# Light show quadcopter drone

## Who needs it and why
Show operators fly hundreds of these drones at night, each one a coloured point in an aerial picture. Crews of two or three unpack, charge, launch and repair a whole fleet in an evening.

## Goals
- Hold its place in the picture to within 10 cm by satellite positioning.
- Show any colour and white downward, at 600 lm or more.
- Fly 21 minutes on a charge, at an average draw of 75 W.
- Let one person change the battery without tools, with a thumb force under 10 N.
- Let blades and landing gear be changed in the field with hand tools.

## Targets and limits
- Volume: 5,000 a year.
- Cost: at most 450 US dollars for parts and assembly.
- Size with rotors turning: within a 550 mm square, at most 175 mm high.
- Storage: a 350 mm square cell of the transport case, reached without tools.
- Take-off mass: at most 800 g.
- Thrust: at least twice the take-off weight.
- Landing: a 10 g shock on level ground, with up to a quarter of that load sideways.
- Ground clearance: at least 10 mm under everything but the landing gear.

## Environment
- Outdoors, 0 to 35 °C, in drizzle and on wet grass.
- The lamp must not dim from heat in flight.

## Must work with
- Our chargers: 11.4 V nominal lithium packs.
- Our ground station: 2.4 GHz Wi-Fi, out to 500 m.

## Safety
- A kill command must stop the motors even if the flight software hangs.

## Open
Materials, processes and suppliers are the designer's choice.

The designer's answer:

## What the brief asks of each rotor

I work every load at the 800 g limit.

- Hover: 0.8 × 9.81 / 4 = 1.96 N a rotor. Twice the weight is 3.9 N.
- Landing: 0.8 × 9.81 × 10 / 4 = 19.6 N a leg, with 4.9 N sideways.
- Energy: 75 W for 0.35 h is 26 Wh.

## Rotor size and folding

| Choice | Result at the limits | Verdict |
|---|---|---|
| Four 6 inch rotors | shaft power 55 W (see Motors) × 9/6 = 83 W, over 75 W before any motor loss | out |
| Four 11 inch rotors | 279 mm across with 11 mm between tips: 290 + 279 = 569 mm | out, over 550 |
| Four 9 inch rotors on a 260 mm square | 260 + 227.5 = 487.5 mm | chosen |
| Folding arms for storage | packs smaller, but needs four locking hinges | out on cost |
| Fixed arms, folding blades | blades laid along the square's sides: about 305 mm | chosen |

Each blade turns on its own pivot, 7.75 mm from the rotor's axis, and can swing 107° each way. Spinning pulls it straight. A wave washer gives the pivot some drag.

## Motors

A rotor needs about 0.07 N m at 7,000 rpm and should then lift 4.7 N. At 1.96 N it needs 0.07 × 1.96 / 4.7 = 0.029 N m. At the hover speed of 4,520 rpm, worked out below, the four take 4 × 0.029 × 473 = 55 W. A 2205 outrunner of 900 rpm/V gives 0.035 N m rated and 0.08 peak, so it drives directly. At 7,000 rpm it generates 7.8 V, which leaves 3.6 V of the pack's 11.4 V to push current.

The shaft runs in two 683 bearings. The lower one is pressed into the base and takes the lift. The upper one slides on a wave washer that preloads both: 8.4 N/mm × 0.3 mm = 2.5 N.

## Arms that stay stiffer than the hover speed

At 1.96 N the rotors turn at 7,000 × √(1.96/4.7) = 4,520 rpm, or 75 Hz. I want the frame's modes above that.

| Arm, same mass per length | EI | Clamped, 152 mm, 50 g at the tip |
|---|---|---|
| Solid carbon laminate, 9 × 5.4 mm | 6.5 N m² | 53 Hz |
| Aluminium box, 9 × 10.3 mm, walls about 0.8 mm | 28 N m² | 110 Hz |

With the solid arm, every take-off would run through the resonance. The box wins. It is routed hollow from below and closed by a bonded cover. The roots are mitred and butt against each other between two 1.21 mm plates. Two carbon tubes, 8 mm across, tie the front and rear motor ends together.

Landing bends the arm by 19.6 × 97.5 = 1,911 N mm at the outer root screw: 1,911 × 5.15 / 407 = 24 MPa. The sideways load adds about 6 MPa. 6061-T6 yields at about 240 MPa, so stiffness sets this section, not strength.

Under the motor the arm thins to a 2 mm paddle. The motor's leads dive through a window there.

## Battery from the rear, lamp below, antenna on the nose

The roof carries the antennas and the belly the lamp, so the pack slides in from the rear. Three 3,000 mAh cells in series give 11.4 × 3 = 34 Wh; 80% of that is 27 Wh. The plug has three 10 A blades a pole for a 28 A peak. The latch spring gives 4.7 N at rest and 7.1 N pressed. Two fingers draw the pack off its plug by a loop behind the button. Without the loop the thumb would have to grip as well as press: at a friction of 0.5, a pinch of 10 N pulls only 2 × 0.5 × 10 = 10 N, and eight blades and a seal may hold harder. At 50 N the loop's bar, 3 × 5 mm, bends to 50 × 37 / 8 / 7.5 = 31 MPa, where PC-ABS bears about 50.

The lamp takes 12.6 W and sheds 9 W as heat. The spreader's open face alone (45 cm²) would run 9 / (25 × 0.0045) = 80 K above the air, where 75 − 35 = 40 K are allowed before it dims. Folded fins between lamp and belly bring the surface to 210 cm² and the rise to 17 K.

The satellite antenna stands on the nose under a plastic cap, with the compass below it, away from the motor currents. A correction-fed (RTK) receiver gives the accuracy.

## Pieces, materials and processes

| Family | Material | Process | What it asks of the shape |
|---|---|---|---|
| Arms | aluminium 6061-T6 | routed, anodised | pockets open downward, 2.5 mm corners |
| Arm covers, centre and clamp plates | aluminium 6061-T6 | stamped, anodised | flat; one cover fits both hands of arm |
| Motor base, bell | aluminium 6061-T6 | turned | fits cut about one axis |
| Shaft; flux ring | stainless 420; steel S235 | turned; the shaft hardened and ground | round |
| Legs, saddles, hubs, magnet cages | PA6-GF30 | moulded | draft, even ribs |
| Blades | PA6 | moulded | 0.4 mm trailing edge |
| Shells, antenna holder and cap | PC-ABS | moulded | straight draw; one slide for the battery's mouth |
| Battery case and lid; latch | PC-ABS V0; acetal | moulded | lid welded on |
| Diffuser | opal PC | moulded | groove for its O-ring |
| Root sleeves, feet | TPU | moulded | the sleeve's soft rib strips out |
| Shell gasket, lamp grommet | silicone | pressed | no undercuts |
| Heat spreader; fins | aluminium 5052; 3003 | stamped; folded | constant thickness |
| Pivot bushes | brass | turned | stepped |
| Latch spring; thermal pad; foam pads | stainless 304; silicone; foam | coiled; die-cut; die-cut | pads of constant thickness |
| Boards | FR4 | etched, reflowed | the two controllers share a 30.5 mm stack |

At 5,000 craft a year there are 20,000 legs and 40,000 blades, so moulds pay. Motors' stators, magnets, bearings, cells, connectors, receiver and radio are bought.

## Wires and the kill line

Three 22 AWG wires run from each motor under its arm, through the leg's head and a soft sleeve in the shell's rim, to a keyed plug. Two 16 AWG leads bring the supply. Loops in the antenna and pack cables let the shells part before these are unplugged. The radio module has its own pin on the arming line, which cuts the gate drivers whatever the flight processor does.

## Assembly and service

Each arm is finished first, with cover, sleeve, motor, wires and leg. The four are clamped between the plates, then tubes and saddles go on. Speed controller, belly, flight controller and roof follow, and four screws from below close the shells. Then the propellers go on, and the battery slides in last. Two slotted screws free a pair of blades, and two M2 screws free a leg.

## Check against the brief

| Target | Verdict |
|---|---|
| 5,000 a year | not shown; the processes suit it, but routing 20,000 arms a year has still to be timed |
| 450 dollars | not costed; fixed arms, shared covers and moulded families serve it, but quotes and assembly times must be added up before release |
| 550 mm square, 175 mm high | met: 487.5 and 156.6 mm |
| 350 mm storage cell | met: about 305 mm, with the blades folded by hand |
| 800 g | to be tested; 620 g is the goal, but the pieces add up to about 714 g without wires |
| Thrust twice the weight | to be tested; 4 × 4.7 / 7.85 = 2.4 expected |
| 21 minutes at 75 W | to be tested; 27 Wh / 75 W = 22 minutes |
| Any colour and white, 600 lm | missed in single colours and in at least one mix of two (all three mixes would need 3 × 600 / 2 = 900 lm), else to be tested; red, green, blue and white emitters, about 780 lm expected with all four lit, but under 600 lm from a single colour. Question to the buyer before release: may single colours and mixes of two be dimmer? Stronger emitters would cost flight time and more fins |
| No dimming in flight | to be tested; 35 + 17 = 52 °C at the fins, dimming starts at 75 °C on the lamp board, and the rise through pad and board is still to be worked out |
| 10 cm position, 500 m link | to be tested |
| Landing | to be tested; arm at about 30 MPa, leg at 4.9 × 56.7 × 3.1 / 43.6 = 20 MPa |
| 10 mm clearance | met: 15.2 mm |
| Battery change | to be tested; no tools, and the thumb only works the latch, at 7.1 N, while two fingers pull the pack off its plug by the loop |
| Field repair | met: screws only |
| 0 to 35 °C, drizzle, wet grass | to be tested; all boards are lacquered, and the two controllers lie above the open battery bay, which drains |
| 11.4 V; Wi-Fi | met in voltage and band; charging is missed, for the pack's blade socket needs a lead to the buyer's chargers. Their outlet, their current and how they balance the cells have to be known before it can be designed |
| Kill command | to be tested |

Weak spots that stay open:

- Plates, paddles and twist pull the frame's lowest mode down to an estimated 85 Hz. Hover stays below it, but bursts toward full thrust (117 Hz) pass through, so I run the first samples up through 85 Hz, tied down, before they fly. If they shake there, paddles and plates must be made thicker.
- At about 740 g the rotors take 55 × (740/800)^1.5 = 49 W at the shafts. A lamp at full power throughout then leaves only 13 W for motor losses and boards. The boards take about 4 W, so motors and speed controller may lose 9 W. That has to be measured; if they lose more, the motors need a winding of lower resistance or the craft must get lighter.
- The supply plug carries 15 A steadily, so full thrust is for bursts only. A plug that burns out in the air drops the craft, so the flight controller must end each burst within the time that the plug is measured to bear 28 A, and hold off the next until the plug has cooled. Both times are still to be measured, and no craft is released without them.

The model that follows has neither stronger emitters nor a charging lead.

design.py (build123d, millimetres) builds the pieces and their assembly, and ends with product, the parts list, where each made piece names the folder of its shop programs. Its other words: bodies: what moves as one, the first standing still; joins: how the copies of a body hold; joints: a tree, each at 0 in the pose drawn; after: joints that move first; holds_by: the pair that keeps a setting, or hand, or load; flexible: thin and springy; stops: copies that meet at the end of a range; springs: their two ends; cables: drawn only; order: each copy with the way it comes from, and how far; show: about six seconds of the product at work; comes_out: pulls right out; yearly: how many are made in a year; spec: the ratings, loads, sizes and flows of such a product; drives: what moves each axis; tools: tool points with their payload; balances: it walks, flies, swims or balances. Part 1 of 3:

FILE: design.py
"""Light show quadcopter: braced flat-arm frame, four outrunners with folding propellers, slide-in battery, RGBW lamp."""

import math
from functools import cache

from build123d import *


# Mouldings
SHUT_OFF = 3  # degrees by which a notch's edges lean, where the mould's halves shut on each other
INSIDE_R, RIB_ROOT_R = 0.65, 0.3  # fillets between walls, and at ribs, bosses and grooves

# Frame. The nose points to -x; an arm's sizes run along it from the middle of the craft.
MOTOR_PITCH = 260
MOTOR_R = MOTOR_PITCH / math.sqrt(2)
ARM_W, ARM_END_D = 9, 29
ARM_TOP, SPINE_H, ARM_COVER_T, PADDLE_T, PLATE_T = 97, 9.53, 0.76, 2, 1.21  # all heights; spine, cover and plates are stock gauges
SPINE_TO, SPINE_END_W, SPINE_ROUND, SPINE_FILLET = 160.5, 9.4, 4.4, 0.76  # the arm's deep part, where it runs in under the paddle
ARM_WALL, POCKET_FROM, POCKET_TO, POCKET_R = 0.8, 3.5, SPINE_TO - 1.3, 2.5
MITRE_TIP, MITRE_PLAY = 1.5, 0.04  # the four roots butt against each other
ARM_T = SPINE_H + ARM_COVER_T
ARM_Z = ARM_TOP - ARM_T
LEG_R, LEG_SCREW_Y, LEG_BOSS_RUN, LEG_BOSS_ROUND = 129.5, 5.5, 6.2, 4
PADDLE_FROM, PADDLE_TO, PADDLE_Y, PADDLE_BLEND = 151, 161, 10.5, 18
WINDOW_FROM, WINDOW_TO, WINDOW_W = 162.5, 172.5, 8
TAB_REACH, TAB_W = 25.5, 18.4
STACK_PITCH = 30.5  # standard M3 board stack
ROOT_SCREWS_R = (STACK_PITCH / math.sqrt(2), 32)
PLATE_LOBE, PLATE_WAIST = 5.5, 17
M2_CLEAR, M3_CLEAR, PRESS_NUT_HOLE = 2.2, 3.2, 4.2
TAPPER_D, TAPPER_PILOT, TAPPER_CLEAR, BOSS_D = 2.2, 1.8, 2.5, 4.8
TUBE_D, TUBE_L = 8, 225.4
TUBE_WALL = 0.5
SADDLE_L, SADDLE_WALL, SADDLE_SCREW_Y, SADDLE_BOSS_D, SADDLE_ROUND, SADDLE_BLEND = 9.6, 1.4, 6.5, 5, 3.4, 1
SADDLE_EAR_T, SADDLE_GAP, SADDLE_SIDE_PLAY, SADDLE_SEAT_R = 2.2, 0.15, 0.15, 3.6
SADDLE_AT = TAB_REACH - SADDLE_L / 2
SLEEVE_TO, SLEEVE_W, SLEEVE_RIB_R, SLEEVE_RIB = 80, 12.8, 75, (2.4, 8.4, 0.8)
SLEEVE_FROM, SLEEVE_COLLAR, SLEEVE_LIP, SLEEVE_UNDER, SLEEVE_GRIP, SLEEVE_WEB = 52, 1.2, 1, 3.4, 0.2, 2
WIRE_D, WIRE_PITCH, WIRE_WAY_W, WIRE_WAY_H, WIRE_DROP, WIRE_DIP = 1.6, 1.7, 5.4, 2.2, 1.2, 1.2  # 22 AWG phase wires
LEG_HEAD_W, LEG_HEAD_T, LEG_LOBE_H, INSERT_D, INSERT_L = 7, 4.4, 6.8, 3, 4
FOOT_D, FOOT_H, FOOT_SOLE = 7.2, 9, 2
LEG_ROWS = [(4, 6.4, 14, 2.4), (30, 6.2, 7.8, 2), (ARM_Z - FOOT_SOLE, 4.4, 4.4, 1.1)]  # depth, along, across, web

# Motor: 2205 outrunner, 12 slots, 14 magnets, 900 rpm/V. Heights count from the arm's top.
BELL_D, BELL_CHAMFER, SHAFT_D = 30.5, 1.4, 3
BELL_FROM, BELL_CEILING, BELL_TOP, BELL_BORE = 5, 13, 16.4, 28.4
SHAFT_SEAT_D, SHAFT_PRESS, SHAFT_COLLAR_D, SHAFT_COLLAR_H = 3.5, 0.015, 4.5, 0.8
PRELOAD_WASHER, PRELOAD_GAP = (6.9, 4.8, 0.12, 0.8), 0.5  # across, bore, strip, free height: 2.5 N, and 0.8 to 4.2 N over the stack's 0.2 of scatter
MOUNT_CIRCLE, MOUNT_PILOT_D, MOUNT_PILOT_H = 16, 9, 1  # standard foot, four M3 on 16 mm
BASE_D, BASE_T, BASE_SCALLOP_D, BASE_COLLAR_D, BASE_TUBE_D, BASE_BORE = 22, 4, 8, 11, 9, 5.6
BEARING_D, BEARING_W, BEARING_RACE_D, BEARING_SEAT_D, SHIM_T = 7, 3, 4.3, 6.99, 0.5  # 683 bearings
BEARING_Z = (-MOUNT_PILOT_H, BELL_CEILING - SHIM_T - BEARING_W)
SLIDING_SEAT_D, SLIDING_SEAT_Z = 7.02, BEARING_Z[1] - PRELOAD_GAP  # the upper bearing's
BASE_TOP = BEARING_Z[1] + BEARING_W - 0.2
CLIP_GROOVE_D, CLIP_T, CLIP_GROOVE_W, SHAFT_FROM = 2.3, 0.6, 0.65, -3.2  # DIN 6799 groove
CLIP_TOP = BEARING_Z[0] - SHIM_T
STATOR_D, STATOR_Z, STATOR_H, STATOR_HUB_D, SLOTS, TOOTH_W, COIL_W, END_TURN = 22, 6, 5, 12, 12, 1.6, 3.1, 1.2
RING_BORE, RING_H, GLUE_GAP = 26, 7, 0.05
MAGNETS, MAGNET_T, MAGNET_H, MAGNET_ARC = 14, 1.6, 6, 20
CAGE_BORE, CAGE_FINGER_H, CAGE_PLAY, CAGE_FLAT_X = 23.2, 3, 0.1, 12.45
MAGNET_TOP = STATOR_Z + (STATOR_H + MAGNET_H) / 2
LEAD_X, LEAD_Z, LEAD_BEND, LEAD_SLEEVE = -9.2, 2.6, 5, (6.3, 2.4)

# Propeller, 9 x 4.5 inch
PIVOT_X, HUB_END_R, HUB_MID_R, PIVOT_SEAT_D, PIVOT_HEAD_D = 7.75, 4.8, 6, 6.2, 5
HUB_T, HUB_PLATE_T, HUB_POST_D, PIVOT_SEAT_H, WASHER_T, WASHER_D, BUSH_D, BUSH_BORE = 2.5, 2.6, 4.8, 0.7, 0.5, 9, 4.2, 2.6
WASHER_BORE, WAVE_BITE = 4.3, 0.04
DRAG_WASHER = (WASHER_D, WASHER_BORE, 0.15, 0.95)  # across, bore, strip, free height: about 7 N
SPIGOT_D, SPIGOT_H = 3.5, HUB_PLATE_T - PIVOT_SEAT_H
ROOT_R, ROOT_L, BLADE_L, TIP_R, TIP_Y = 5, 7, 106, 5.2, 0.5
ROOT_T, PROP_PITCH, CAMBER, TWIST_RUN = 3.2, 114, 0.03, 28
BLADE_FROM, BLADE_STEP = 5, 6
BLADE_ROWS = [  # leading edge, trailing edge, greatest thickness, thickness at the parting of the round nose and at the trailing edge
    (4.8, -4.8, 2.8, 2), (6.5, -5.1, 2.7, 0.9), (7.8, -8, 2.5, 0.5), (8.7, -12.5, 2.3, 0.4), (9.5, -14.5, 2.2, 0.4), (10.1, -14.2, 2.1, 0.4),
    (10.5, -13, 2, 0.4), (10.7, -11.4, 1.9, 0.4), (10.8, -10, 1.8, 0.4), (10.6, -8.8, 1.7, 0.4), (10.2, -7.7, 1.7, 0.4), (9.6, -6.9, 1.6, 0.4),
    (8.9, -6.1, 1.5, 0.4), (8.2, -5.5, 1.5, 0.4), (7.4, -5.1, 1.4, 0.4), (6.4, -4.7, 1.4, 0.4), (5.3, -4.3, 1.3, 0.4), (4.1, -3.8, 1.3, 0.4)]
AEROFOIL = [(0, 0, 0), (0.01, 0.05, 0.8), (0.25, 1.4, 1.4), (0.75, 1.2, 1), (1, 0, 0)]  # poles: share of the chord, of the camber and of the thickness
ROOT_Z = BELL_TOP + HUB_T + WASHER_T + ROOT_T / 2
HUB_PLATE_Z = ROOT_Z + ROOT_T / 2 + WASHER_T
SHAFT_TO = HUB_PLATE_Z + HUB_PLATE_T
FOLD = 180 - math.degrees(math.asin((ROOT_R + HUB_POST_D / 2) / PIVOT_X))
# Each rotor: its arm's bearing, its sense (1 is anticlockwise from above), the hub's angle and its two blades' angles to the hub
ROTORS = [(135, 1, 44, (6, 9)), (45, -1, 119, (14, 4)), (315, 1, 45, (7, -5)), (225, -1, 131, (-3, -1))]

# Shells. Outlines are halves: corners (x, y, radius) from the rear to the nose. Heights count from each shell's rim.
RIM = [(51.5, 45.3, 13), (-51.3, 45.3, 16), (-71, 24.5, 6)]
DECK = [(43.7, 33.9, 11), (-44, 35.6, 13), (-60, 15, 3)]
NOSE = [(-56, 20, 1.5), (-76.6, 20, 1.5)]
NOTCH_X, NOTCH_Y = 47, 25.5
TAIL_NOTCH = [(NOTCH_X + 20, NOTCH_Y, 1), (NOTCH_X, NOTCH_Y, 1)]
ROOF_FOOT = [(37, 0), (35.4, 20.5), (22.6, 31), (5, 31.7), (-12.6, 31.8), (-25, 28.9), (-42, 26.8), (-51.5, 24.5), (-61, 13)]
ROOF_TOP = [(28.5, 0), (27.8, 20), (22, 20.5), (5, 20.5), (-12.6, 20.5), (-25, 20.5), (-42, 20.5), (-51.5, 20.5), (-60.5, 12)]
WALL, BELLY_WALL, DRAFT, SEAM_Z, SEAM_GAP = 1.3, 1.2, 1, ARM_TOP + 1.5, 0.9
TOP_Z = SEAM_Z + SEAM_GAP
BAND_H, DECK_H, DECK_STEP, ROOF_H, ROOF_EDGE, PLINTH_H = 3, 14, 0.7, 23, 5, 24
BAND_EDGE, PLINTH_EDGE, PLINTH_BLEND, BLEND_RUN, BLEND_TIP = 3, 0.8, 3, 2.4, 1
BELLY = [(49.5, 32, 6), (-42, 32, 12), (-54, 17, 5)]
CHIN = [(-45, 13, 1.5), (-56, 13, 1.5)]
WAIST_DEPTH, CHIN_DEPTH, BELLY_DEPTH = 17, 37.5, 56.5
SHELL_SCREW_X, SHELL_SCREW_Y, WELL_D, WELL_WALL, WELL_FLOOR = 22, 33, 5.4, 1.1, 1.6
BOSS_MOUTH_L = 4.3  # the clear first step of the holes in the upper shell's long bosses
LINTEL_T, MOUTH_LEAD, GUSSET_L, DRAIN_D, DRAIN_X = 1.3, 0.9, 13, 2, (42, -48)
GASKET_T, GASKET_LIP = 1.2, (0.9, 2.6)  # squeezed 25%

# Satellite antenna
ANTENNA_X, HOLDER_D, HOLDER_TAB_X, HOLDER_TAB_Y, HOLDER_SCREW_X, HOLDER_SCREW_Y = -64.3, 34, -43.3, 13.5, -45.9, 11.2
HOLDER_NOTCHES, CAP_D, CAP_EDGE, CAP_FLANGE_D = 8, 26.4, 2, 31
HOLDER_H, CAP_H, CAP_WALL, CAP_DRAFT, CAP_PLAY = 4.2, 31, 1.2, 1.5, 0.2
CAP_FLAT_X = CAP_FLANGE_D / 2 - 0.5  # a flat on the flange keeps the gate's stub off the holder
HELIX_BASE_D, HELIX_BASE_H, HELIX_D, HELIX_H, HELIX_SCREW_Y, COAX_D, COAX_HOLE_D = 23, 4, 19, 23, 8, 1.1, 3.2
HOLDER_FLOOR, SEAT_D, ANTENNA_SEAL_BORE = 2.2, 23.4, 20  # O-ring 20 x 1.5, in a groove like the lamp's
HOLDER_Z = TOP_Z + PLINTH_H
RADIO_ANTENNA, RADIO_ANTENNA_X = (7, 34, 0.4), 4
COMPASS_BOARD, COMPASS_POST_H, COMPASS_LEAD = (-9.7, 5.7, 31), 1.2, (0, -13.2)  # from the antenna's axis

# Battery. Heights count from the case's rim.
PACK_W, PACK_END, PACK_LUG = 44, 60, (2.4, 1.2)
BUTTON_FROM, BUTTON_TO, BUTTON_W, BUTTON_GROOVES, BUTTON_GROOVE_PITCH = 50.6, 58.3, 29, 3, 1.8
LOOP_L, LOOP_W, LOOP_BAR, LOOP_T, LOOP_ROUND = 23, 43, 3, 5, 8  # the pull loop behind the nose, with room for two fingers
PACK_Z, PACK_FRONT, PACK_BACK, PACK_NOSE_DEPTH, PACK_WALL, PACK_DRAFT = ARM_Z - PLATE_T - 4.4, -36, 46.6, 12.6, 1.2, 0.7
PACK_PLAY, LID_RAIL_Y, FLOOR_RAIL_Y, RIB_T, RAIL_RAMP, PACK_LEAD_IN = 0.25, 9, 13, 1, 10, 1.2
CELL_X, CELL, CELL_TAB, CELL_TAB_Y, CELLS = -25.5, (65, 40, 10), (5.6, 6, 0.3), 13, 3
SWELL_ROOM, CELL_END_GAP, TAB_SLOT = 4.5, 2.8, (7, 1)  # 15% over the stack, of which old cells take 10
PACK_DEPTH = PACK_WALL + CELLS * CELL[2] + SWELL_ROOM
PACK_VOLTS, PACK_AMPS, LAMP_AMPS = 11.4, 28, 1.1  # all four motors and the lamp at full power
FOAM, END_FOAM, FOAM_ROUND = (50, 22, 6), (29, 18, 4), 3  # soft and open-celled, squeezed by 25 and 30%
BMS_W, BMS_H, SOCKET_W, SOCKET_H, BLADES, BLADE_PITCH, CONTACT = 39.6, PACK_DEPTH - PACK_WALL - 0.2, 21, 7, 8, 2.5, (4.7, 0.7, 4)
SOCKET_NOSE, SOCKET_LEAD_IN, SOCKET_GROOVE, SOCKET_SEAL_SQUEEZE = 7, 0.9, (-3.6, -1.8, 0.7), 0.2  # groove: from, to, depth
SHROUD_PLAY, SHROUD_WALL, PLUG_BODY, PLUG_TAB = 0.15, 1.2, 4, 3.6
PLUG_X, PLUG_SCREW_Y, PLUG_EAR_T = -43, 15.5, 2.5
BUTTON_H, LATCH_T, LATCH_W, LATCH_TRAVEL, HOOK_FROM, HOOK_TO, HOOK_W, HOOK_H = 3.9, 1.4, 32, 2.6, 41.9, 44.9, 14, 3.1
STEM_D, STEM_Y, SPRING_D, SPRING_WIRE, SPRING_FREE = 2.4, 10, 4.4, 0.5, 19
BUTTON_X = (BUTTON_FROM + BUTTON_TO) / 2
NOSE_FLOOR = PACK_WALL - PACK_NOSE_DEPTH
PACK_FLOOR = PACK_WALL - PACK_DEPTH
SPRING_FITTED = BUTTON_H - LATCH_T - NOSE_FLOOR
BMS_BACK, BULKHEAD_X = CELL_X - CELL_END_GAP, CELL_X + CELL[0] + RIB_ROOT_R
SOCKET_Z = PACK_Z + PACK_FLOOR + BMS_H - SOCKET_H / 2
PLUG_Z = SOCKET_Z - SOCKET_H / 2 - SHROUD_PLAY - SHROUD_WALL

# Boards
BOARD_T, THIN_BOARD_T, SPACER_H, BOARD_NUT_H, PRESS_NUT_H, GROMMET_FLANGE, GROMMET_HOLE_D = 1.6, 1, 4, 2.4, 1.5, 1.5, 4.2
ESC = [(38.3, 26, 3), (-38.3, 26, 3), (-38.3, 11.5, 1.5), (-48, 11.5, 3)]
FC = [(27, 22, 3), (-46, 22, 3)]
MOTOR_SOCKET, PACK_SOCKET = (35, 16.5), (-44, 0)
# Power plugs: the housing's two ends along y, and its pins (x, y, diameter)
MR30 = (-5.95, 5.95), [(0, y, 1.6) for y in (-3.5, 0, 3.5)]
XT30 = (-5.2, 10.4), [(0, 2.5, 1.8), (0, -2.5, 1.8), (1, 7.5, 0.7), (-1, 7.5, 0.7)]
POWER_W, POWER_SOCKET_H, POWER_NOSE_H, POWER_PLUG_H, POWER_CUP_H, PIN_PLAY = 5.3, 8, 5, 4, 3.4, 0.3
PACK_LEAD_D, PACK_LEAD_BEND = 2.3, 7  # 16 AWG
SH_Y, SH_BODY, PLUG_GRIP, RIBBON_WIRE_D = 18.9, (4.25, 2.9), 0.04, 0.8  # JST SH, 1 mm pitch
STACK_PINS, LAMP_PINS, COMPASS_PINS, COMPASS_SOCKET = 13, 10, 4, (-43.2, -9)
STACK_LOOP = 8  # the stack cable's reach behind its plugs
RTK_X, RTK, RADIO_X, RADIO, RADIO_COAX, RTK_COAX = -30, (17, 22, 2.4), 18.5, (14.3, 18, 3.2), (23.5, -6), (-42.8, 6)
MODULE_T = 0.8
ESC_Z = ARM_TOP + PLATE_T + PRESS_NUT_H + SPACER_H
FC_Z = ESC_Z + BOARD_T + BOARD_NUT_H + GROMMET_FLANGE
COMPASS_Z = HOLDER_Z - WALL - COMPASS_POST_H

# Lamp
# At full power the lamp takes 12.6 W and sheds 9 W through 210 cm2 of fins and spreader: 17 K at 25 W/m2K, 43 K at 10, where 40 K are allowed: standing in still air at 35 C, it may dim.
LAMP_POST_H, SPREADER, SPREADER_ROUND, SPREADER_T, LAMP_BOARD_D = 8.5, (76, 59), 8, 0.91, 46
FIN_T, FIN_PITCH, FIN_H, FINS, FIN_L, FIN_FROM = 0.15, 2.3, 8, 6, 74, 3.3
DOME_D, DOME_H, DOME_WALL, DOME_FLANGE_D, DOME_FLANGE_T, DOME_SCREW_PITCH = 52, 15, 1.3, 58.4, 2.4, 43
SEAL_BORE, SEAL_CORD, SEAL_GROOVE = 52, 1.5, (2.1, 1.15)  # O-ring 52 x 1.5, squeezed 23%
LAMP_SCREW_R, LAMP_LEAD_Y, LAMP_WINDOW, LAMP_WIRE_PITCH = 19, 18.5, (15, 4), 1.27
LAMP_SCREWS = [(LAMP_SCREW_R, 0), (0, -LAMP_SCREW_R), (-LAMP_SCREW_R, 0)]
LAMP_PAD_D, LAMP_PAD_T, LAMP_PAD_SQUEEZED = 48, 0.5, 0.4
LAMP_GROMMET_H, LAMP_GROMMET_GRIP, SEALING_WASHER = 3, 0.25, (5, 2.2, 0.3)
SPREADER_Z = SEAM_Z - BELLY_DEPTH - LAMP_POST_H - SPREADER_T
LAMP_Z = SPREADER_Z - LAMP_PAD_SQUEEZED

UP, DOWN = (Align.CENTER, Align.CENTER, Align.MIN), (Align.CENTER, Align.CENTER, Align.MAX)
QUARTERS = [(-1, 1), (1, 1), (1, -1), (-1, -1)]
SHELL_SCREWS = [(i * SHELL_SCREW_X, j * SHELL_SCREW_Y) for i, j in QUARTERS]
DOME_SCREWS = [(i * DOME_SCREW_PITCH / 2, j * DOME_SCREW_PITCH / 2) for i, j in QUARTERS]  # evenly spaced round the seal
STACK_SCREWS = [(i * STACK_PITCH / 2, j * STACK_PITCH / 2) for i, j in QUARTERS]
PIVOTS = [(PIVOT_X, 0), (-PIVOT_X, 0)]


def polar(r, angle):
    return r * math.cos(math.radians(angle)), r * math.sin(math.radians(angle))


def lean(height, angle=DRAFT):
    """How far a wall with that draft leans over that height."""
    return height * math.tan(math.radians(angle))


def both_sides(half):
    return [*half, *((x, -y, *rest) for x, y, *rest in reversed(half))]


def oblong(x0, x1, width, radius, y=0):
    return [(x1, y + width / 2, radius), (x0, y + width / 2, radius), (x0, y - width / 2, radius), (x1, y - width / 2, radius)]


def outline(corners, inset=0.0, z=0.0):
    """A face at height z from anticlockwise corners (x, y, radius), with every edge moved in by inset."""
    points, arcs = [Vector(x, y, z) for x, y, _ in corners], []
    for k, (point, (_, _, radius)) in enumerate(zip(points, corners)):
        come, go = (point - points[k - 1]).normalized(), (points[(k + 1) % len(points)] - point).normalized()
        turn = math.atan2(come.cross(go).Z, come.dot(go))
        inward = Vector(0, 0, 1).cross(come + go).normalized()
        point += inward * (inset / math.cos(turn / 2))
        radius = max(radius - math.copysign(1, turn) * inset, 0.2)
        run, rise = radius * math.tan(abs(turn) / 2), radius / math.cos(turn / 2) - radius
        arcs.append((point - come * run, point + inward * math.copysign(rise, turn), point + go * run))
    return Face(Wire([e for k, arc in enumerate(arcs) for e in (Edge.make_line(arcs[k - 1][2], arc[0]), Edge.make_three_point_arc(*arc))]))


def drafted(corners, z0, z1, inset=0.0, angle=DRAFT):
    """The two ends of a loft that starts at z0 and narrows toward z1 by its draft."""
    return [outline(corners, inset, z0), outline(corners, inset + lean(abs(z1 - z0), angle), z1)]


def eased(corners, wall):
    """The same corners for the room behind that wall, where none is tighter than the wall is thick."""
    return [(x, y, max(radius, 2 * wall)) for x, y, radius in corners]


def level(edges, z):
    """Those of the edges that lie flat at height z."""
    return edges.filter_by(lambda edge: all(abs((edge @ t).Z - z) < 1e-3 for t in (0, 0.5, 1)))


def peg(d, z0, z1, angle=DRAFT):
    """A round boss or core pin, d across at z0, that narrows toward z1 by its draft."""
    height = abs(z1 - z0)
    return Solid.make_cone(d / 2, d / 2 - lean(height, angle), height, Plane((0, 0, z0), z_dir=(0, 0, z1 - z0)))


def ring(outer, bore, height, z=0):
    with BuildPart() as part:
        with BuildSketch(Plane.XY.offset(z)):
            Circle(outer / 2)
            Circle(bore / 2, mode=Mode.SUBTRACT)
        extrude(amount=height)
    return part.part


def turned(profile):
    """A solid of revolution from its (radius, z) corners."""
    with BuildPart() as part:
        with BuildSketch(Plane.XZ):
            with BuildLine():
                Polyline(*profile, close=True)
            make_face()
        revolve(axis=Axis.Z)
    return part.part


# ---------------------------------------------------------------- frame

def on_tab(along, across):
    """A point of the arm's tube tab, from the motor's axis: along the tube, and across it toward the body."""
    return MOTOR_R - (along + across) / math.sqrt(2), (across - along) / math.sqrt(2)


ARM_HOLES = {
    M2_CLEAR: [hole for side in (1, -1) for hole in ((LEG_R, side * LEG_SCREW_Y), on_tab(SADDLE_AT, side * SADDLE_SCREW_Y))],
    M3_CLEAR: [(r, 0) for r in ROOT_SCREWS_R] + [(MOTOR_R + x, y) for x, y in (polar(MOUNT_CIRCLE / 2, a) for a in range(45, 360, 90))]}
WINDOW = oblong(WINDOW_FROM, WINDOW_TO, WINDOW_W, 0.9)
ARM_EDGE, BULKHEAD_HALF = ARM_W / 2, M3_CLEAR / 2 + ARM_WALL
ARM_ROOT = [(ARM_EDGE + MITRE_PLAY, ARM_EDGE, 1), (MITRE_TIP + MITRE_PLAY, MITRE_TIP, 1)]
LEG_BOSS = [(LEG_R + LEG_BOSS_RUN, ARM_EDGE, 3), (LEG_R, ARM_EDGE + LEG_BOSS_RUN, LEG_BOSS_ROUND), (LEG_R - LEG_BOSS_RUN, ARM_EDGE, 3)]
SHANK = both_sides([*LEG_BOSS, *ARM_ROOT])
RELIEF_FROM = (LEG_R + PADDLE_FROM) / 2
POCKET_STARTS, POCKET_ENDS = [POCKET_FROM, *(r + BULKHEAD_HALF for r in ROOT_SCREWS_R)], [*(r - BULKHEAD_HALF for r in ROOT_SCREWS_R), POCKET_TO]
ARM_POCKETS = [oblong(start, end, ARM_W - 2 * ARM_WALL, POCKET_R) for start, end in zip(POCKET_STARTS, POCKET_ENDS)]
ARM_COVER = [*SHANK, (SPINE_TO, -ARM_EDGE, SPINE_ROUND), (SPINE_TO, ARM_EDGE, SPINE_ROUND)]
ARM_COVER_HOLES = {d: [(x, y) for x, y in places if x < SPINE_TO] for d, places in ARM_HOLES.items()}


@cache
def make_arm():
    """Flat on top and hollow from below, with a bulkhead round each root screw and a thin paddle under the motor. Its mitred root is keyed between its neighbours'."""
    tab = [(*on_tab(TAB_REACH, TAB_REACH - ARM_EDGE * math.sqrt(2)), PADDLE_BLEND), (*on_tab(TAB_REACH, -TAB_W / 2), 4), (*on_tab(0, -TAB_W / 2), 1)]
    paddle = [(MOTOR_R, PADDLE_Y, 1), (PADDLE_TO, PADDLE_Y, 4), (PADDLE_FROM, ARM_EDGE, 12)]
    with BuildPart() as relief:
        with BuildSketch():
            add(outline(oblong(RELIEF_FROM, MOTOR_R + ARM_END_D, 2 * ARM_END_D, 1)))
            add(outline(oblong(RELIEF_FROM - 2 * SPINE_ROUND, SPINE_TO, SPINE_END_W, SPINE_ROUND)), mode=Mode.SUBTRACT)
        extrude(amount=SPINE_H - PADDLE_T)
        fillet(level(relief.edges(), SPINE_H - PADDLE_T).filter_by(lambda e: abs(e.center().Y) < ARM_W and e.center().X < MOTOR_R), SPINE_FILLET)
    with BuildPart() as arm:
        with BuildSketch() as plan:
            add(outline([*SHANK, *tab, *paddle]))
            with Locations((MOTOR_R, 0)):
                Circle(ARM_END_D / 2)
            fillet([v for v in plan.vertices() if abs(math.hypot(v.X - MOTOR_R, v.Y) - ARM_END_D / 2) < 1e-4 and abs(v.Y) > 1], 4)
            add(outline(WINDOW), mode=Mode.SUBTRACT)
        extrude(amount=SPINE_H)
        add(relief.part, mode=Mode.SUBTRACT)
        for pocket in ARM_POCKETS:
            extrude(outline(pocket), SPINE_H - ARM_WALL, mode=Mode.SUBTRACT)
        with Locations((MOTOR_R, 0)):
            Hole(MOUNT_PILOT_D / 2)
        for d, places in ARM_HOLES.items():
            with Locations(*places):
                Hole(d / 2)
    return arm.part


def make_mirrored_arm():
    with BuildPart() as arm:
        add(make_arm())
        mirror(about=Plane.XZ, mode=Mode.REPLACE)
    return arm.part


def flat_plate(corners, thickness, holes):
    with BuildPart() as plate:
        extrude(outline(corners), thickness)
        for d, places in holes.items():
            with Locations(*places):
                Hole(d / 2)
    return plate.part


def make_arm_cover():
    """Closes the arm to a box against bending and twist. It is bonded all round, and the root and leg screws clamp it."""
    return flat_plate(ARM_COVER, ARM_COVER_T, ARM_COVER_HOLES)


ROOT_SCREWS = [polar(r, a) for r in ROOT_SCREWS_R for a, *_ in ROTORS]
CENTRE_PLATE_HOLES, CLAMP_PLATE_HOLES = {M3_CLEAR: ROOT_SCREWS, TAPPER_CLEAR: SHELL_SCREWS}, {PRESS_NUT_HOLE: ROOT_SCREWS}


def centre_plate_corners():
    x, y, r = SHELL_SCREW_X + PLATE_LOBE, SHELL_SCREW_Y + PLATE_LOBE, PLATE_LOBE - 0.5
    inner = SHELL_SCREW_X - PLATE_LOBE
    rear = [(PLATE_WAIST, 7, 4), (x, PLATE_WAIST, 4), (x, y, r), (inner, y, r), (inner, 25, 4), (8, PLATE_WAIST, 4)]
    return both_sides([*rear, *((-a, b, c) for a, b, c in reversed(rear))])


def make_centre_plate():
    """Under the arms' roots; the shells' screws clamp its four ears."""
    return flat_plate(centre_plate_corners(), PLATE_T, CENTRE_PLATE_HOLES)


def clamp_plate_corners():
    tip, r = ROOT_SCREWS_R[1] + PLATE_LOBE, PLATE_LOBE - 0.5
    lobe = [(PLATE_WAIST, -PLATE_LOBE, 4), (tip, -PLATE_LOBE, r), (tip, PLATE_LOBE, r), (PLATE_WAIST, PLATE_LOBE, 4)]
    return [(*tuple(Vector(x, y).rotate(Axis.Z, a))[:2], c) for a in range(45, 360, 90) for x, y, c in lobe]


def make_clamp_plate():
    """Over the arms' roots; it carries the press nuts."""
    return flat_plate(clamp_plate_corners(), PLATE_T, CLAMP_PLATE_HOLES)


def make_brace_tube():
    with BuildPart() as tube:
        with BuildSketch(Plane.YZ):
            Circle(TUBE_D / 2)
            Circle(TUBE_D / 2 - TUBE_WALL, mode=Mode.SUBTRACT)
        extrude(amount=TUBE_L / 2, both=True)
    return tube.part


SADDLE_SCREWS, SADDLE_FOOT = [(0, SADDLE_SCREW_Y), (0, -SADDLE_SCREW_Y)], SADDLE_GAP - TUBE_D / 2


def saddle_arch(radius, length):
    """Round over the tube's axis, with legs that spread by their draft."""
    with BuildPart() as arch:
        with BuildSketch(Plane.YZ):
            with BuildLine():
                y, z = polar(radius, DRAFT)
                spread = y + lean(z - SADDLE_FOOT)
                Polyline((y, z), (spread, SADDLE_FOOT), (-spread, SADDLE_FOOT), (-y, z))
                ThreePointArc((-y, z), (0, radius), (y, z))
            make_face()
        extrude(amount=length / 2, both=True)
    return arch.part


def saddle_seat(length, angle=DRAFT):
    """Flat over the tube and clear of its sides, so that tube and arch give like springs as the screws draw the ears down."""
    top = TUBE_D / 2
    flat, rise = top + SADDLE_SIDE_PLAY - SADDLE_SEAT_R, top - SADDLE_SEAT_R
    out, up = polar(SADDLE_SEAT_R, angle)
    y, z = flat + out, rise + up
    spread = y + lean(z - SADDLE_FOOT, angle)
    with BuildPart() as seat:
        with BuildSketch(Plane.YZ):
            with BuildLine():
                Polyline((y, z), (spread, SADDLE_FOOT), (-spread, SADDLE_FOOT), (-y, z))
                RadiusArc((-y, z), (-flat, top), SADDLE_SEAT_R)
                Line((-flat, top), (flat, top))
                RadiusArc((flat, top), (y, z), SADDLE_SEAT_R)
            make_face()
        extrude(amount=length / 2, both=True)
    return seat.part


def saddle_skin():
    plan = oblong(-SADDLE_L / 2, SADDLE_L / 2, TAB_W, SADDLE_ROUND)
    with BuildPart() as skin:
        add(saddle_arch(TUBE_D / 2 + SADDLE_WALL, SADDLE_L + 1))
        with Locations((0, 0, SADDLE_FOOT)):
            Box(SADDLE_L + 1, TAB_W + 1, SADDLE_EAR_T, align=UP)
        fillet([e for e in skin.edges().filter_by(Axis.X) if abs(e.center().Z - SADDLE_FOOT - SADDLE_EAR_T) < 1e-4 and abs(e.center().Y) < TAB_W / 2], SADDLE_BLEND)
        loft(drafted(plan, SADDLE_FOOT, TUBE_D), mode=Mode.INTERSECT)
        with Locations(*SADDLE_SCREWS):
            add(peg(SADDLE_BOSS_D, SADDLE_FOOT, SADDLE_FOOT + INSERT_L))
    return skin.part


def saddle_mouth():
    """The open end of the tube's seat. Its legs spread further, for the mould's halves shut on each other along them."""
    with BuildPart() as mouth:
        add(saddle_seat(2 * SADDLE_L, SHUT_OFF))
        loft(drafted(oblong(-SADDLE_L / 2 - 2, -SADDLE_BOSS_D / 2, TAB_W, 1), SADDLE_FOOT, TUBE_D, angle=SHUT_OFF), mode=Mode.INTERSECT)
    return mouth.part


def make_tube_saddle():
    """About the tube's axis. The ears stand clear of the arm until the screws draw them down, which sets the squeeze on the tube; the tube butts on the wall at the motor's end."""
    stop = TUBE_L / 2 - MOTOR_PITCH / 2 + SADDLE_AT + lean(TUBE_D, 0.5)
    with BuildPart() as seat:
        add(saddle_seat(SADDLE_L + 1))
        loft(drafted(oblong(-SADDLE_L, stop, TAB_W, 1), SADDLE_FOOT, TUBE_D, angle=0.5), mode=Mode.INTERSECT)
    with BuildPart() as saddle:
        add(saddle_skin())
        add(seat.part, mode=Mode.SUBTRACT)
        add(saddle_mouth(), mode=Mode.SUBTRACT)
        with Locations(*SADDLE_SCREWS):
            Hole(INSERT_D / 2)
    return saddle.part


def sleeve_section(r, grow=0.0):
    """Across the arm at r, from the arm's underside; it narrows downward to suit the draft of the shell's notch."""
    top = SEAM_Z - ARM_Z
    foot = SLEEVE_W / 2 - lean(top + SLEEVE_UNDER, SHUT_OFF)
    return Plane.YZ.offset(r) * outline([(foot + grow, -SLEEVE_UNDER - grow, 1), (SLEEVE_W / 2 + grow, top, 0.4), (-SLEEVE_W / 2 - grow, top, 0.4), (-foot - grow, -SLEEVE_UNDER - grow, 1)])


def make_root_sleeve():
    """Seals the arm and its wires where they enter the shells; its collar stands behind the wall, and a web there grips the wires."""
    with BuildPart() as sleeve:
        extrude(sleeve_section(SLEEVE_FROM), SLEEVE_TO - SLEEVE_FROM)
        extrude(sleeve_section(SLEEVE_FROM, SLEEVE_LIP), SLEEVE_COLLAR)
        with BuildSketch(Plane.XY.offset(SEAM_Z - ARM_Z)):
            with Locations((SLEEVE_RIB_R, 0)):
                RectangleRounded(*SLEEVE_RIB[:2], 0.6)
        extrude(amount=SLEEVE_RIB[2], taper=20)
        with BuildSketch(Plane.YZ.offset(SLEEVE_FROM)):
            with Locations((0, ARM_T / 2)):
                Rectangle(ARM_W - 2 * SLEEVE_GRIP, ARM_T - 2 * SLEEVE_GRIP)
            with Locations((0, -WIRE_DROP)):
                Rectangle(2 * WIRE_PITCH, WIRE_D / 2)
                with GridLocations(WIRE_PITCH, 0, 3, 1):
                    Circle(WIRE_D / 2)
        extrude(amount=SLEEVE_TO - SLEEVE_FROM, mode=Mode.SUBTRACT)
        with Locations((SLEEVE_FROM + SLEEVE_WEB, 0, -WIRE_WAY_H)):
            Box(SLEEVE_TO, WIRE_WAY_W, WIRE_WAY_H + ARM_T / 2, align=(Align.MIN, Align.CENTER, Align.MIN), mode=Mode.SUBTRACT)
    return sleeve.part


def leg_strut():
    """Cross-shaped sections, from the leg's head down."""
    def cross(depth, along, across, web):
        a, b, w = along / 2, across / 2, web / 2
        quarter = [(a, w), (w, w), (w, b)]
        half = [*quarter, *((-x, y) for x, y in reversed(quarter))]
        return Face(Wire.make_polygon([(x, y, -depth) for x, y in both_sides(half)]))
    return [cross(*row) for row in LEG_ROWS]


LEG_SCREWS = [(0, LEG_SCREW_Y), (0, -LEG_SCREW_Y)]


def leg_skin():
    with BuildPart() as skin:
        with BuildSketch():
            Rectangle(LEG_HEAD_W - 0.4, 2 * LEG_SCREW_Y)
        extrude(amount=-LEG_HEAD_T, taper=DRAFT)
        with Locations(*LEG_SCREWS):
            add(peg(LEG_HEAD_W, 0, -LEG_LOBE_H))
        loft(leg_strut(), ruled=True)
    return skin.part


def make_leg():
    """Its head holds the three phase wires against the arm."""
    with BuildPart() as leg:
        add(leg_skin())
        Box(2 * LEG_HEAD_W, WIRE_WAY_W, WIRE_WAY_H, align=DOWN, mode=Mode.SUBTRACT)
        with Locations(*LEG_SCREWS):
            Hole(INSERT_D / 2, INSERT_L + 1.2)
    return leg.part


def foot_skin():
    with BuildPart() as skin:
        add(peg(FOOT_D, FOOT_H, 0, 2))
        fillet(skin.edges().sort_by(Axis.Z)[0], 2)
    return skin.part


def make_foot():
    with BuildPart() as foot:
        add(foot_skin())
        loft([Pos(0, 0, ARM_Z) * section for section in leg_strut()], ruled=True, mode=Mode.SUBTRACT)
    return foot.part


# ---------------------------------------------------------------- motor

LEAD_IN = 0.25
BASE_OUTSIDE = [(MOUNT_PILOT_D / 2 - GLUE_GAP, BEARING_Z[0]), (MOUNT_PILOT_D / 2 - GLUE_GAP, 0), (BASE_D / 2, 0), (BASE_D / 2, BASE_T), (BASE_COLLAR_D / 2, BASE_T),
                (BASE_COLLAR_D / 2, STATOR_Z), (BASE_TUBE_D / 2, STATOR_Z), (BASE_TUBE_D / 2, BASE_TOP - LEAD_IN), (BASE_TUBE_D / 2 - LEAD_IN, BASE_TOP)]


def make_motor_base():
    """The lower bearing is pressed in and takes the thrust. The upper one slides in its seat, on a wave washer that stands still and preloads both through their balls."""
    seat, sliding, bore, low, high = BEARING_SEAT_D / 2, SLIDING_SEAT_D / 2, BASE_BORE / 2, BEARING_Z[0] + BEARING_W, SLIDING_SEAT_Z
    with BuildPart() as base:
        add(turned([*BASE_OUTSIDE, (sliding + LEAD_IN, BASE_TOP), (sliding, BASE_TOP - LEAD_IN), (sliding, high), (bore, high), (bore, low), (seat, low),
                    (seat, BEARING_Z[0] + LEAD_IN), (seat + LEAD_IN, BEARING_Z[0])]))
        with PolarLocations(BASE_D / 2, 4):
            Hole(BASE_SCALLOP_D / 2)
        with PolarLocations(MOUNT_CIRCLE / 2, 4, 45):
            Hole(3 / 2)
    return base.part


def make_motor_bell():
    """Closed on top against rain; the propeller screws straight onto it."""
    r, bore, shaft, step = BELL_D / 2, BELL_BORE / 2, (SHAFT_SEAT_D - SHAFT_PRESS) / 2, BELL_FROM + RING_H
    with BuildPart() as bell:
        add(turned([(shaft + LEAD_IN, BELL_TOP), (shaft, BELL_TOP - LEAD_IN), (shaft, BELL_CEILING), (RING_BORE / 2, BELL_CEILING), (RING_BORE / 2, step), (bore, step), (bore, BELL_FROM + LEAD_IN),
                    (bore + LEAD_IN, BELL_FROM), (r, BELL_FROM), (r, BELL_TOP - BELL_CHAMFER), (r - BELL_CHAMFER, BELL_TOP)]))
        with Locations(*PIVOTS):
            Hole(2.5 / 2)
    return bell.part


def make_motor_shaft():
    """Pressed in from above until its collar lies on the bell: that places the clip's groove, and the collar takes the thrust."""
    r, groove, seat, collar = SHAFT_D / 2, CLIP_GROOVE_D / 2, SHAFT_SEAT_D / 2, SHAFT_COLLAR_D / 2
    return turned([(0, SHAFT_FROM), (r - LEAD_IN, SHAFT_FROM), (r, SHAFT_FROM + LEAD_IN), (r, CLIP_TOP - CLIP_GROOVE_W), (groove, CLIP_TOP - CLIP_GROOVE_W),
                   (groove, CLIP_TOP), (r, CLIP_TOP), (r, BELL_CEILING), (seat, BELL_CEILING + 2 * LEAD_IN), (seat, BELL_TOP), (collar, BELL_TOP),
                   (collar, BELL_TOP + SHAFT_COLLAR_H), (r, BELL_TOP + SHAFT_COLLAR_H), (r, SHAFT_TO - LEAD_IN), (r - LEAD_IN, SHAFT_TO), (0, SHAFT_TO)])


def make_flux_ring():
    return ring(BELL_BORE - GLUE_GAP, RING_BORE, RING_H)


def make_magnet():
    with BuildPart() as magnet:
        with BuildSketch(Plane.XZ):
            with Locations(((RING_BORE - GLUE_GAP - MAGNET_T) / 2, 0)):
                Rectangle(MAGNET_T, MAGNET_H)
        revolve(axis=Axis.Z, revolution_arc=MAGNET_ARC)
    return magnet.part


def make_magnet_cage():
    """Lies against the bell's ceiling; the magnets butt on its ring, and its fingers space them. A flat keeps the gate's stub off the flux ring."""
    outer, gap = RING_BORE - CAGE_PLAY, 360 / MAGNETS - MAGNET_ARC - math.degrees(CAGE_PLAY / (RING_BORE / 2))
    with BuildPart() as finger:
        with BuildSketch(Plane.XZ):
            with Locations((CAGE_BORE / 2, 0)):
                Rectangle((outer - CAGE_BORE) / 2, CAGE_FINGER_H, align=(Align.MIN, Align.MAX))
        revolve(axis=Axis.Z, revolution_arc=gap)
    with BuildPart() as cage:
        add(ring(outer, CAGE_BORE, BELL_CEILING - MAGNET_TOP))
        with PolarLocations(0, MAGNETS, (360 / MAGNETS + MAGNET_ARC - gap) / 2):
            add(finger.part)
        split(bisect_by=Plane.YZ.offset(CAGE_FLAT_X), keep=Keep.BOTTOM)
    return cage.part


def make_stator():
    with BuildPart() as stator:
        with BuildSketch():
            Circle(STATOR_D / 2)
            Circle(STATOR_D / 2 - 0.9, mode=Mode.SUBTRACT)
            with PolarLocations(STATOR_D / 2, SLOTS, 180 / SLOTS):
                Rectangle(3, 1.3, mode=Mode.SUBTRACT)
            with PolarLocations(STATOR_D / 4, SLOTS):
                Rectangle(STATOR_D / 2 - 1, TOOTH_W)
            Circle(STATOR_HUB_D / 2)
            Circle((BASE_TUBE_D + GLUE_GAP) / 2, mode=Mode.SUBTRACT)
        extrude(amount=STATOR_H)
    return stator.part


def make_winding():
    """Twelve coils, their crossovers, and the three joints with the leads, which clock the stator in a scallop of the base."""
    start, under = STATOR_HUB_D / 2 + 0.3, LEAD_Z - STATOR_Z - 0.8
    with BuildPart() as coil:
        with BuildSketch(Plane.YZ.offset(start)):
            with Locations((0, STATOR_H / 2)):
                RectangleRounded(COIL_W, STATOR_H + 2 * END_TURN, 1)
                Rectangle(TOOTH_W, STATOR_H, mode=Mode.SUBTRACT)
        extrude(amount=STATOR_D / 2 - 1.1 - start)
    with BuildPart() as winding:
        add(ring(2 * start + 1.8, 2 * start + 0.4, 0.6, -END_TURN))
        with PolarLocations(0, SLOTS):
            add(coil.part)
        with Locations((LEAD_X + 0.6, 0, under)):
            Box(1.2, WIRE_WAY_W - 0.4, -END_TURN - under + 0.3, align=UP)
    return winding.part


LEAD_FALL = LEAD_Z + ARM_T + WIRE_DROP
LEAD_STRAIGHT, LEAD_TAIL = 0.9, 4  # the tail reaches past the edge of the arm's cover

def make_lead_sleeve():
    """Heat-shrink over the three leads, where they dive through the arm's window."""
    x, low = LEAD_X - LEAD_STRAIGHT - LEAD_BEND, LEAD_Z - LEAD_FALL
    with BuildPart() as sleeve:
        with BuildLine(Plane.XZ) as path:
            FilletPolyline((LEAD_X, LEAD_Z), (x, LEAD_Z), (x, low), (x - LEAD_BEND - LEAD_TAIL, low), radius=LEAD_BEND)
        with BuildSketch(Plane.YZ.offset(LEAD_X)):
            with Locations((0, LEAD_Z)):
                RectangleRounded(*LEAD_SLEEVE, 0.9)
                RectangleRounded(WIRE_WAY_W, WIRE_D + 0.1, 0.6, mode=Mode.SUBTRACT)
        sweep(path=path.wire())
    return sleeve.part


# ---------------------------------------------------------------- propeller

def hub_plan():
    with BuildSketch() as plan:
        Circle(HUB_MID_R)
        with Locations(*PIVOTS):
            Circle(HUB_END_R)
        slope = (HUB_MID_R - HUB_END_R) / PIVOT_X
        flank = [(x + r * slope, r * math.sqrt(1 - slope ** 2)) for x, r in ((PIVOT_X, HUB_END_R), (0, HUB_MID_R))]
        Polygon(*both_sides([*flank, *((-x, y) for x, y in reversed(flank))]), align=None)
    return plan.sketch


def lower_hub_skin():
    with BuildPart() as skin:
        extrude(hub_plan(), HUB_T)
        add(peg(HUB_POST_D, HUB_T, HUB_PLATE_Z - BELL_TOP, 0.5))
    return skin.part


def make_lower_hub():
    """Lifts the blades clear of the bell; its post ends their folding."""
    with BuildPart() as hub:
        add(lower_hub_skin())
        Cylinder(SHAFT_COLLAR_D / 2 + 0.15, SHAFT_COLLAR_H + 0.1, align=UP, mode=Mode.SUBTRACT)
        Hole(SHAFT_D / 2 + 0.05)
        with Locations(*PIVOTS):
            Hole(BUSH_D / 2 + 0.05)
    return hub.part


def make_hub_plate():
    with BuildPart() as plate:
        extrude(hub_plan(), HUB_PLATE_T)
        fillet(plate.edges().group_by(Axis.Z)[-1], 0.8)
        Hole(SHAFT_D / 2 + 0.05)
        with Locations(*((x, y, HUB_PLATE_T) for x, y in PIVOTS)):
            CounterBoreHole(SPIGOT_D / 2 + 0.05, PIVOT_SEAT_D / 2, PIVOT_SEAT_H)
    return plate.part


def make_pivot_bush():
    """Takes the screw's pull from its head down to the bell, so that the root is never pinched and no plastic creeps under the screw."""
    bore, step = BUSH_BORE / 2, HUB_PLATE_Z - BELL_TOP
    return turned([(bore, 0), (BUSH_D / 2, 0), (BUSH_D / 2, step), (SPIGOT_D / 2, step), (SPIGOT_D / 2, step + SPIGOT_H), (bore, step + SPIGOT_H)])


def blade_curve(k, side):
    """At row k, from the leading edge back: the upper face (side 1), the camber line (0) or the lower face (-1)."""
    (lead, trail, thick, edge), x = BLADE_ROWS[k], BLADE_FROM + k * BLADE_STEP
    t = min(k * BLADE_STEP / TWIST_RUN, 1)
    twist, chord = t * t * (3 - 2 * t), lead - trail
    slope = math.tan(twist * math.atan(PROP_PITCH / (2 * math.pi * (x + PIVOT_X))))
    poles = [(lead - back * chord, arch * CAMBER * chord * twist, edge + full * (thick - edge)) for back, arch, full in AEROFOIL]
    return Edge.make_bezier(*((x, y, y * slope + rise + side * depth / 2) for y, rise, depth in poles))


def blade_section(k):
    upper, lower = blade_curve(k, 1), blade_curve(k, -1)
    return Face(Wire([upper, Edge.make_line(upper @ 1, lower @ 1), lower, Edge.make_line(lower @ 0, upper @ 0)]))


@cache
def make_blade_ccw():
    with BuildPart() as blade:
        loft([blade_section(k) for k in range(len(BLADE_ROWS))])
        with BuildSketch():
            with Locations((BLADE_L - TIP_R + 1, TIP_Y)):
                Rectangle(2 * TIP_R, 4 * TIP_R, align=(Align.MIN, Align.CENTER))
            with Locations((BLADE_L - TIP_R, TIP_Y)):
                Circle(TIP_R, mode=Mode.SUBTRACT)
        extrude(amount=5, both=True, mode=Mode.SUBTRACT)
        with BuildSketch():
            Circle(ROOT_R)
            Rectangle(ROOT_L, 2 * ROOT_R, align=(Align.MIN, Align.CENTER))
            Circle(BUSH_D / 2 + 0.1, mode=Mode.SUBTRACT)
        extrude(amount=ROOT_T / 2, both=True)
    return blade.part


def make_blade_cw():
    with BuildPart() as blade:
        add(make_blade_ccw())
        mirror(about=Plane.XZ, mode=Mode.REPLACE)
    return blade.part


# ---------------------------------------------------------------- shells

def roof_section(half, inset, z):
    """The roof's outline: a bowed rear edge, a slanted corner, a waved side and a slanted front corner."""
    tail, shoulder, *side, front = [Vector(x - inset * ((x > 20) - (x < -50) / 2), max(y - inset, 0), z) for x, y in half]
    flip = lambda p: Vector(p.X, -p.Y, p.Z)
    edges = [Edge.make_three_point_arc(flip(shoulder), tail, shoulder), Edge.make_line(shoulder, side[0]), Edge.make_spline(side), Edge.make_line(side[-1], front),
             Edge.make_line(front, flip(front)), Edge.make_line(flip(front), flip(side[-1])), Edge.make_spline([flip(p) for p in reversed(side)]), Edge.make_line(flip(side[0]), flip(shoulder))]
    return Face(Wire(edges))


@cache
def upper_body(wall=0.0):
    """The upper shell as a solid; with a wall, the room inside it."""
    rim, deck, step = both_sides(RIM), both_sides(DECK), DECK_H + DECK_STEP
    back, width = NOSE[0][0], 2 * (NOSE[0][1] - lean(DECK_H) - 0.1)
    with BuildPart() as body:
        loft([*drafted(rim, 0, BAND_H - 0.4 * wall, wall), outline(deck, 0.4 * wall - 0.4 * (not wall), DECK_H - 0.7 * wall)], ruled=True)
        if not wall:
            fillet([e for e in body.edges() if abs(e.center().Z - BAND_H) < 1e-4], BAND_EDGE)
            loft(drafted(deck, DECK_H, step, angle=10))
        else:
            fillet(body.edges().filter_by(Plane.XY) - level(body.edges(), 0), INSIDE_R)
        loft([roof_section(ROOF_FOOT, 0.9 * wall, DECK_H - 0.7 * wall if wall else step), roof_section(ROOF_TOP, 0.4 * wall, ROOF_H - wall)])
        fillet(body.edges().group_by(Axis.Z)[-1].sort_by(Axis.X)[-1], ROOF_EDGE - wall)
        if wall:
            fillet(body.edges().filter_by(lambda e: e.center().Z > DECK_H and abs(e.center().Y) > ROOF_TOP[1][1] - wall), INSIDE_R)
        loft(drafted(eased(both_sides(NOSE), wall), 0, PLINTH_H - wall, wall))
        if not wall:
            fillet(body.edges().group_by(Axis.Z)[-1].filter_by(lambda e: e.center().X < NOSE[0][0] - 1), PLINTH_EDGE)
        else:
            fillet(body.edges().group_by(Axis.Z)[-1], INSIDE_R)
        # the roof runs on at its full width to the plinth, and blends up to it
        loft(drafted(oblong(back - 8, back + 8, width, 0.5), DECK_H - 1, ROOF_H - wall, wall))
        if not wall:
            loft([outline(oblong(back - 3, back + run, width - 1, 0.5), z=z) for run, z in ((PLINTH_BLEND, ROOF_H), (-0.7, PLINTH_H - 0.1))])
        loft(drafted(both_sides(TAIL_NOTCH), DECK_H, 0, -wall - lean(DECK_H)), mode=Mode.SUBTRACT)
    return body.part


HOLDER_SCREWS = [(HOLDER_SCREW_X, HOLDER_SCREW_Y), (HOLDER_SCREW_X, -HOLDER_SCREW_Y)]
HELIX_SCREWS = [(ANTENNA_X, HELIX_SCREW_Y), (ANTENNA_X, -HELIX_SCREW_Y)]


def corner_blends():
    """Hollow blends that run from the shell's four corners out onto the sleeves."""
    rim = both_sides(RIM)
    with BuildPart() as blends:
        loft(drafted(rim, 0, BLEND_TIP, -BLEND_RUN))
        loft([outline(rim, inset, z) for inset, z in ((lean(BLEND_TIP) - BLEND_RUN, BLEND_TIP), (-BLEND_RUN / 3, BAND_H / 2), (BLEND_RUN / 3, BAND_H + BLEND_TIP / 2))])
        with BuildSketch():
            with PolarLocations(SLEEVE_TO * 0.75, len(ROTORS), 45):
                Rectangle(SLEEVE_TO / 2, SLEEVE_W)
        extrude(amount=2 * BAND_H, taper=2, mode=Mode.INTERSECT)
    return blends.part


@cache
def upper_skin():
    with BuildPart() as skin:
        add(upper_body())
        add(corner_blends())
        with Locations(*HOLDER_SCREWS):
            add(peg(BOSS_D, ROOF_H, PLINTH_H))
        with Locations((ANTENNA_X, 0)):
            add(peg(SEAT_D, ROOF_H, PLINTH_H))
    return skin.part


def make_upper_shell():
    foot = ARM_Z - TOP_Z
    with BuildPart() as shell:
        add(upper_skin())
        add(upper_body(WALL), mode=Mode.SUBTRACT)
        with Locations(*SHELL_SCREWS):
            add(peg(BOSS_D, DECK_H - 0.4, foot, 0.5))
            fillet(shell.edges(Select.NEW), RIB_ROOT_R)
            add(peg(TAPPER_CLEAR, foot, foot + BOSS_MOUTH_L), mode=Mode.SUBTRACT)
            add(peg(TAPPER_PILOT, foot + BOSS_MOUTH_L, DECK_H - 2.4, 0.5), mode=Mode.SUBTRACT)
        with Locations(*HELIX_SCREWS):
            add(peg(BOSS_D, PLINTH_H - WALL, COMPASS_Z - TOP_Z))
        fillet(level(shell.edges(), PLINTH_H - WALL).filter_by(lambda edge: edge.is_closed), RIB_ROOT_R)
        for d, places in ((TAPPER_CLEAR, HOLDER_SCREWS), (M2_CLEAR, HELIX_SCREWS), (COAX_HOLE_D, [(ANTENNA_X, 0)])):
            with Locations(*places):
                Hole(d / 2)
    return shell.part


@cache
def lower_body(wall=0.0):
    """The lower shell as a solid; with a wall, the room inside it."""
    with BuildPart() as body:
        loft([*drafted(both_sides(RIM), 0, 0.2 * wall - WAIST_DEPTH, wall), outline(both_sides(BELLY), 0.7 * wall, wall - BELLY_DEPTH)], ruled=True)
        loft([*drafted(eased(both_sides(NOSE), wall), 0, 0.4 * wall - WAIST_DEPTH + 2, wall), outline(both_sides(CHIN), 0.4 * wall, wall - CHIN_DEPTH)], ruled=True)
        loft(drafted(both_sides(TAIL_NOTCH), -BELLY_DEPTH, 0, -wall - lean(BELLY_DEPTH)), mode=Mode.SUBTRACT)
        if wall:
            fillet(body.edges(Select.NEW) - level(body.edges(), 0) + level(body.edges(), wall - BELLY_DEPTH), INSIDE_R)
    return body.part


PLUG_SCREWS = [(PLUG_X, PLUG_SCREW_Y), (PLUG_X, -PLUG_SCREW_Y)]
POST_TOP, PLUG_POST_TOP = ARM_Z - PLATE_T - SEAM_Z, PLUG_Z - SEAM_Z
LAMP_WAY = oblong(-LAMP_WINDOW[0] / 2, LAMP_WINDOW[0] / 2, LAMP_WINDOW[1], 1, LAMP_LEAD_Y)


@cache
def lower_skin():
    """With all that opens downward: the screw wells, and the posts that hold the lamp off the belly, with its fins in the open air between."""
    belly, lamp = -BELLY_DEPTH, -BELLY_DEPTH - LAMP_POST_H
    with BuildPart() as skin:
        add(lower_body())
        # the wall above the battery's mouth is doubled, for the hook pulls on it
        loft(drafted(oblong(NOTCH_X - WALL / 2, NOTCH_X + LINTEL_T, 2 * NOTCH_Y + WALL, 0.4), 0, PACK_Z + PACK_WALL + PACK_PLAY - SEAM_Z))
        with Locations(*DOME_SCREWS, *LAMP_SCREWS):
            add(peg(BOSS_D + 2 * lean(LAMP_POST_H), belly, lamp))
        loft(drafted(LAMP_WAY, belly, lamp, -WELL_WALL - lean(LAMP_POST_H)))
        fillet(level(skin.edges(), belly) - lower_body().edges(), RIB_ROOT_R)
        with Locations(*SHELL_SCREWS):
            add(peg(WELL_D + 2 * lean(BELLY_DEPTH, 0.6), belly, POST_TOP - WELL_FLOOR, 0.6), mode=Mode.SUBTRACT)
        fillet(level(skin.edges(), POST_TOP - WELL_FLOOR), RIB_ROOT_R)
        with Locations(*PLUG_SCREWS):
            add(peg(3.4, belly, PLUG_POST_TOP - 9.2, 0.6), mode=Mode.SUBTRACT)
        with Locations(*DOME_SCREWS, *LAMP_SCREWS):
            add(peg(TAPPER_PILOT, lamp, belly, 0.5), mode=Mode.SUBTRACT)
    return skin.part


def battery_mouth(length):
    """The way through the rear wall, with a notch for each rail of the battery's lid, and a lead-in on lintel and sill."""
    top, sill, outside = PACK_Z + PACK_WALL + PACK_PLAY - SEAM_Z, PACK_Z - PACK_DEPTH - PACK_PLAY - SEAM_Z, NOTCH_X - 3 + length
    brow, lip = NOTCH_X + LINTEL_T - lean(-top), NOTCH_X - lean(-sill)
    with BuildPart() as mouth:
        with BuildSketch(Plane.YZ.offset(NOTCH_X - 3)):
            with Locations((0, PACK_Z - SEAM_Z + (PACK_WALL - PACK_DEPTH) / 2)):
                RectangleRounded(PACK_W + 2 * PACK_PLAY, PACK_DEPTH + PACK_WALL + 2 * PACK_PLAY, 0.5)
            with Locations((LID_RAIL_Y, POST_TOP), (-LID_RAIL_Y, POST_TOP)):
                Rectangle(RIB_T + 4 * PACK_PLAY, 5, align=(Align.CENTER, Align.MAX))
        extrude(amount=length)
        with BuildSketch(Plane.XZ):
            Polygon((lip - MOUTH_LEAD, sill + 0.1), (lip + 0.1, sill - MOUTH_LEAD), (outside, sill - MOUTH_LEAD), (outside, top + MOUTH_LEAD), (brow + 0.1, top + MOUTH_LEAD),
                    (brow - 2 * MOUTH_LEAD, top - 0.1), align=None)
        extrude(amount=PACK_W / 2 + PACK_PLAY, both=True)
    return mouth.part


def sleeve_notches():
    """The four ways through the rim, which grip the root sleeves."""
    sill = ARM_Z - SLEEVE_UNDER - SEAM_Z
    foot, top = (SLEEVE_W / 2 + lean(z, SHUT_OFF) for z in (sill, 1))
    notch = Plane.YZ.offset(SLEEVE_FROM) * outline([(foot, sill, 1), (top, 1, 0.2), (-top, 1, 0.2), (-foot, sill, 1)], SLEEVE_GRIP)
    with BuildPart() as notches:
        for bearing, *_ in ROTORS:
            extrude(Rot(0, 0, bearing) * notch, SLEEVE_TO - SLEEVE_FROM)
    return notches.part
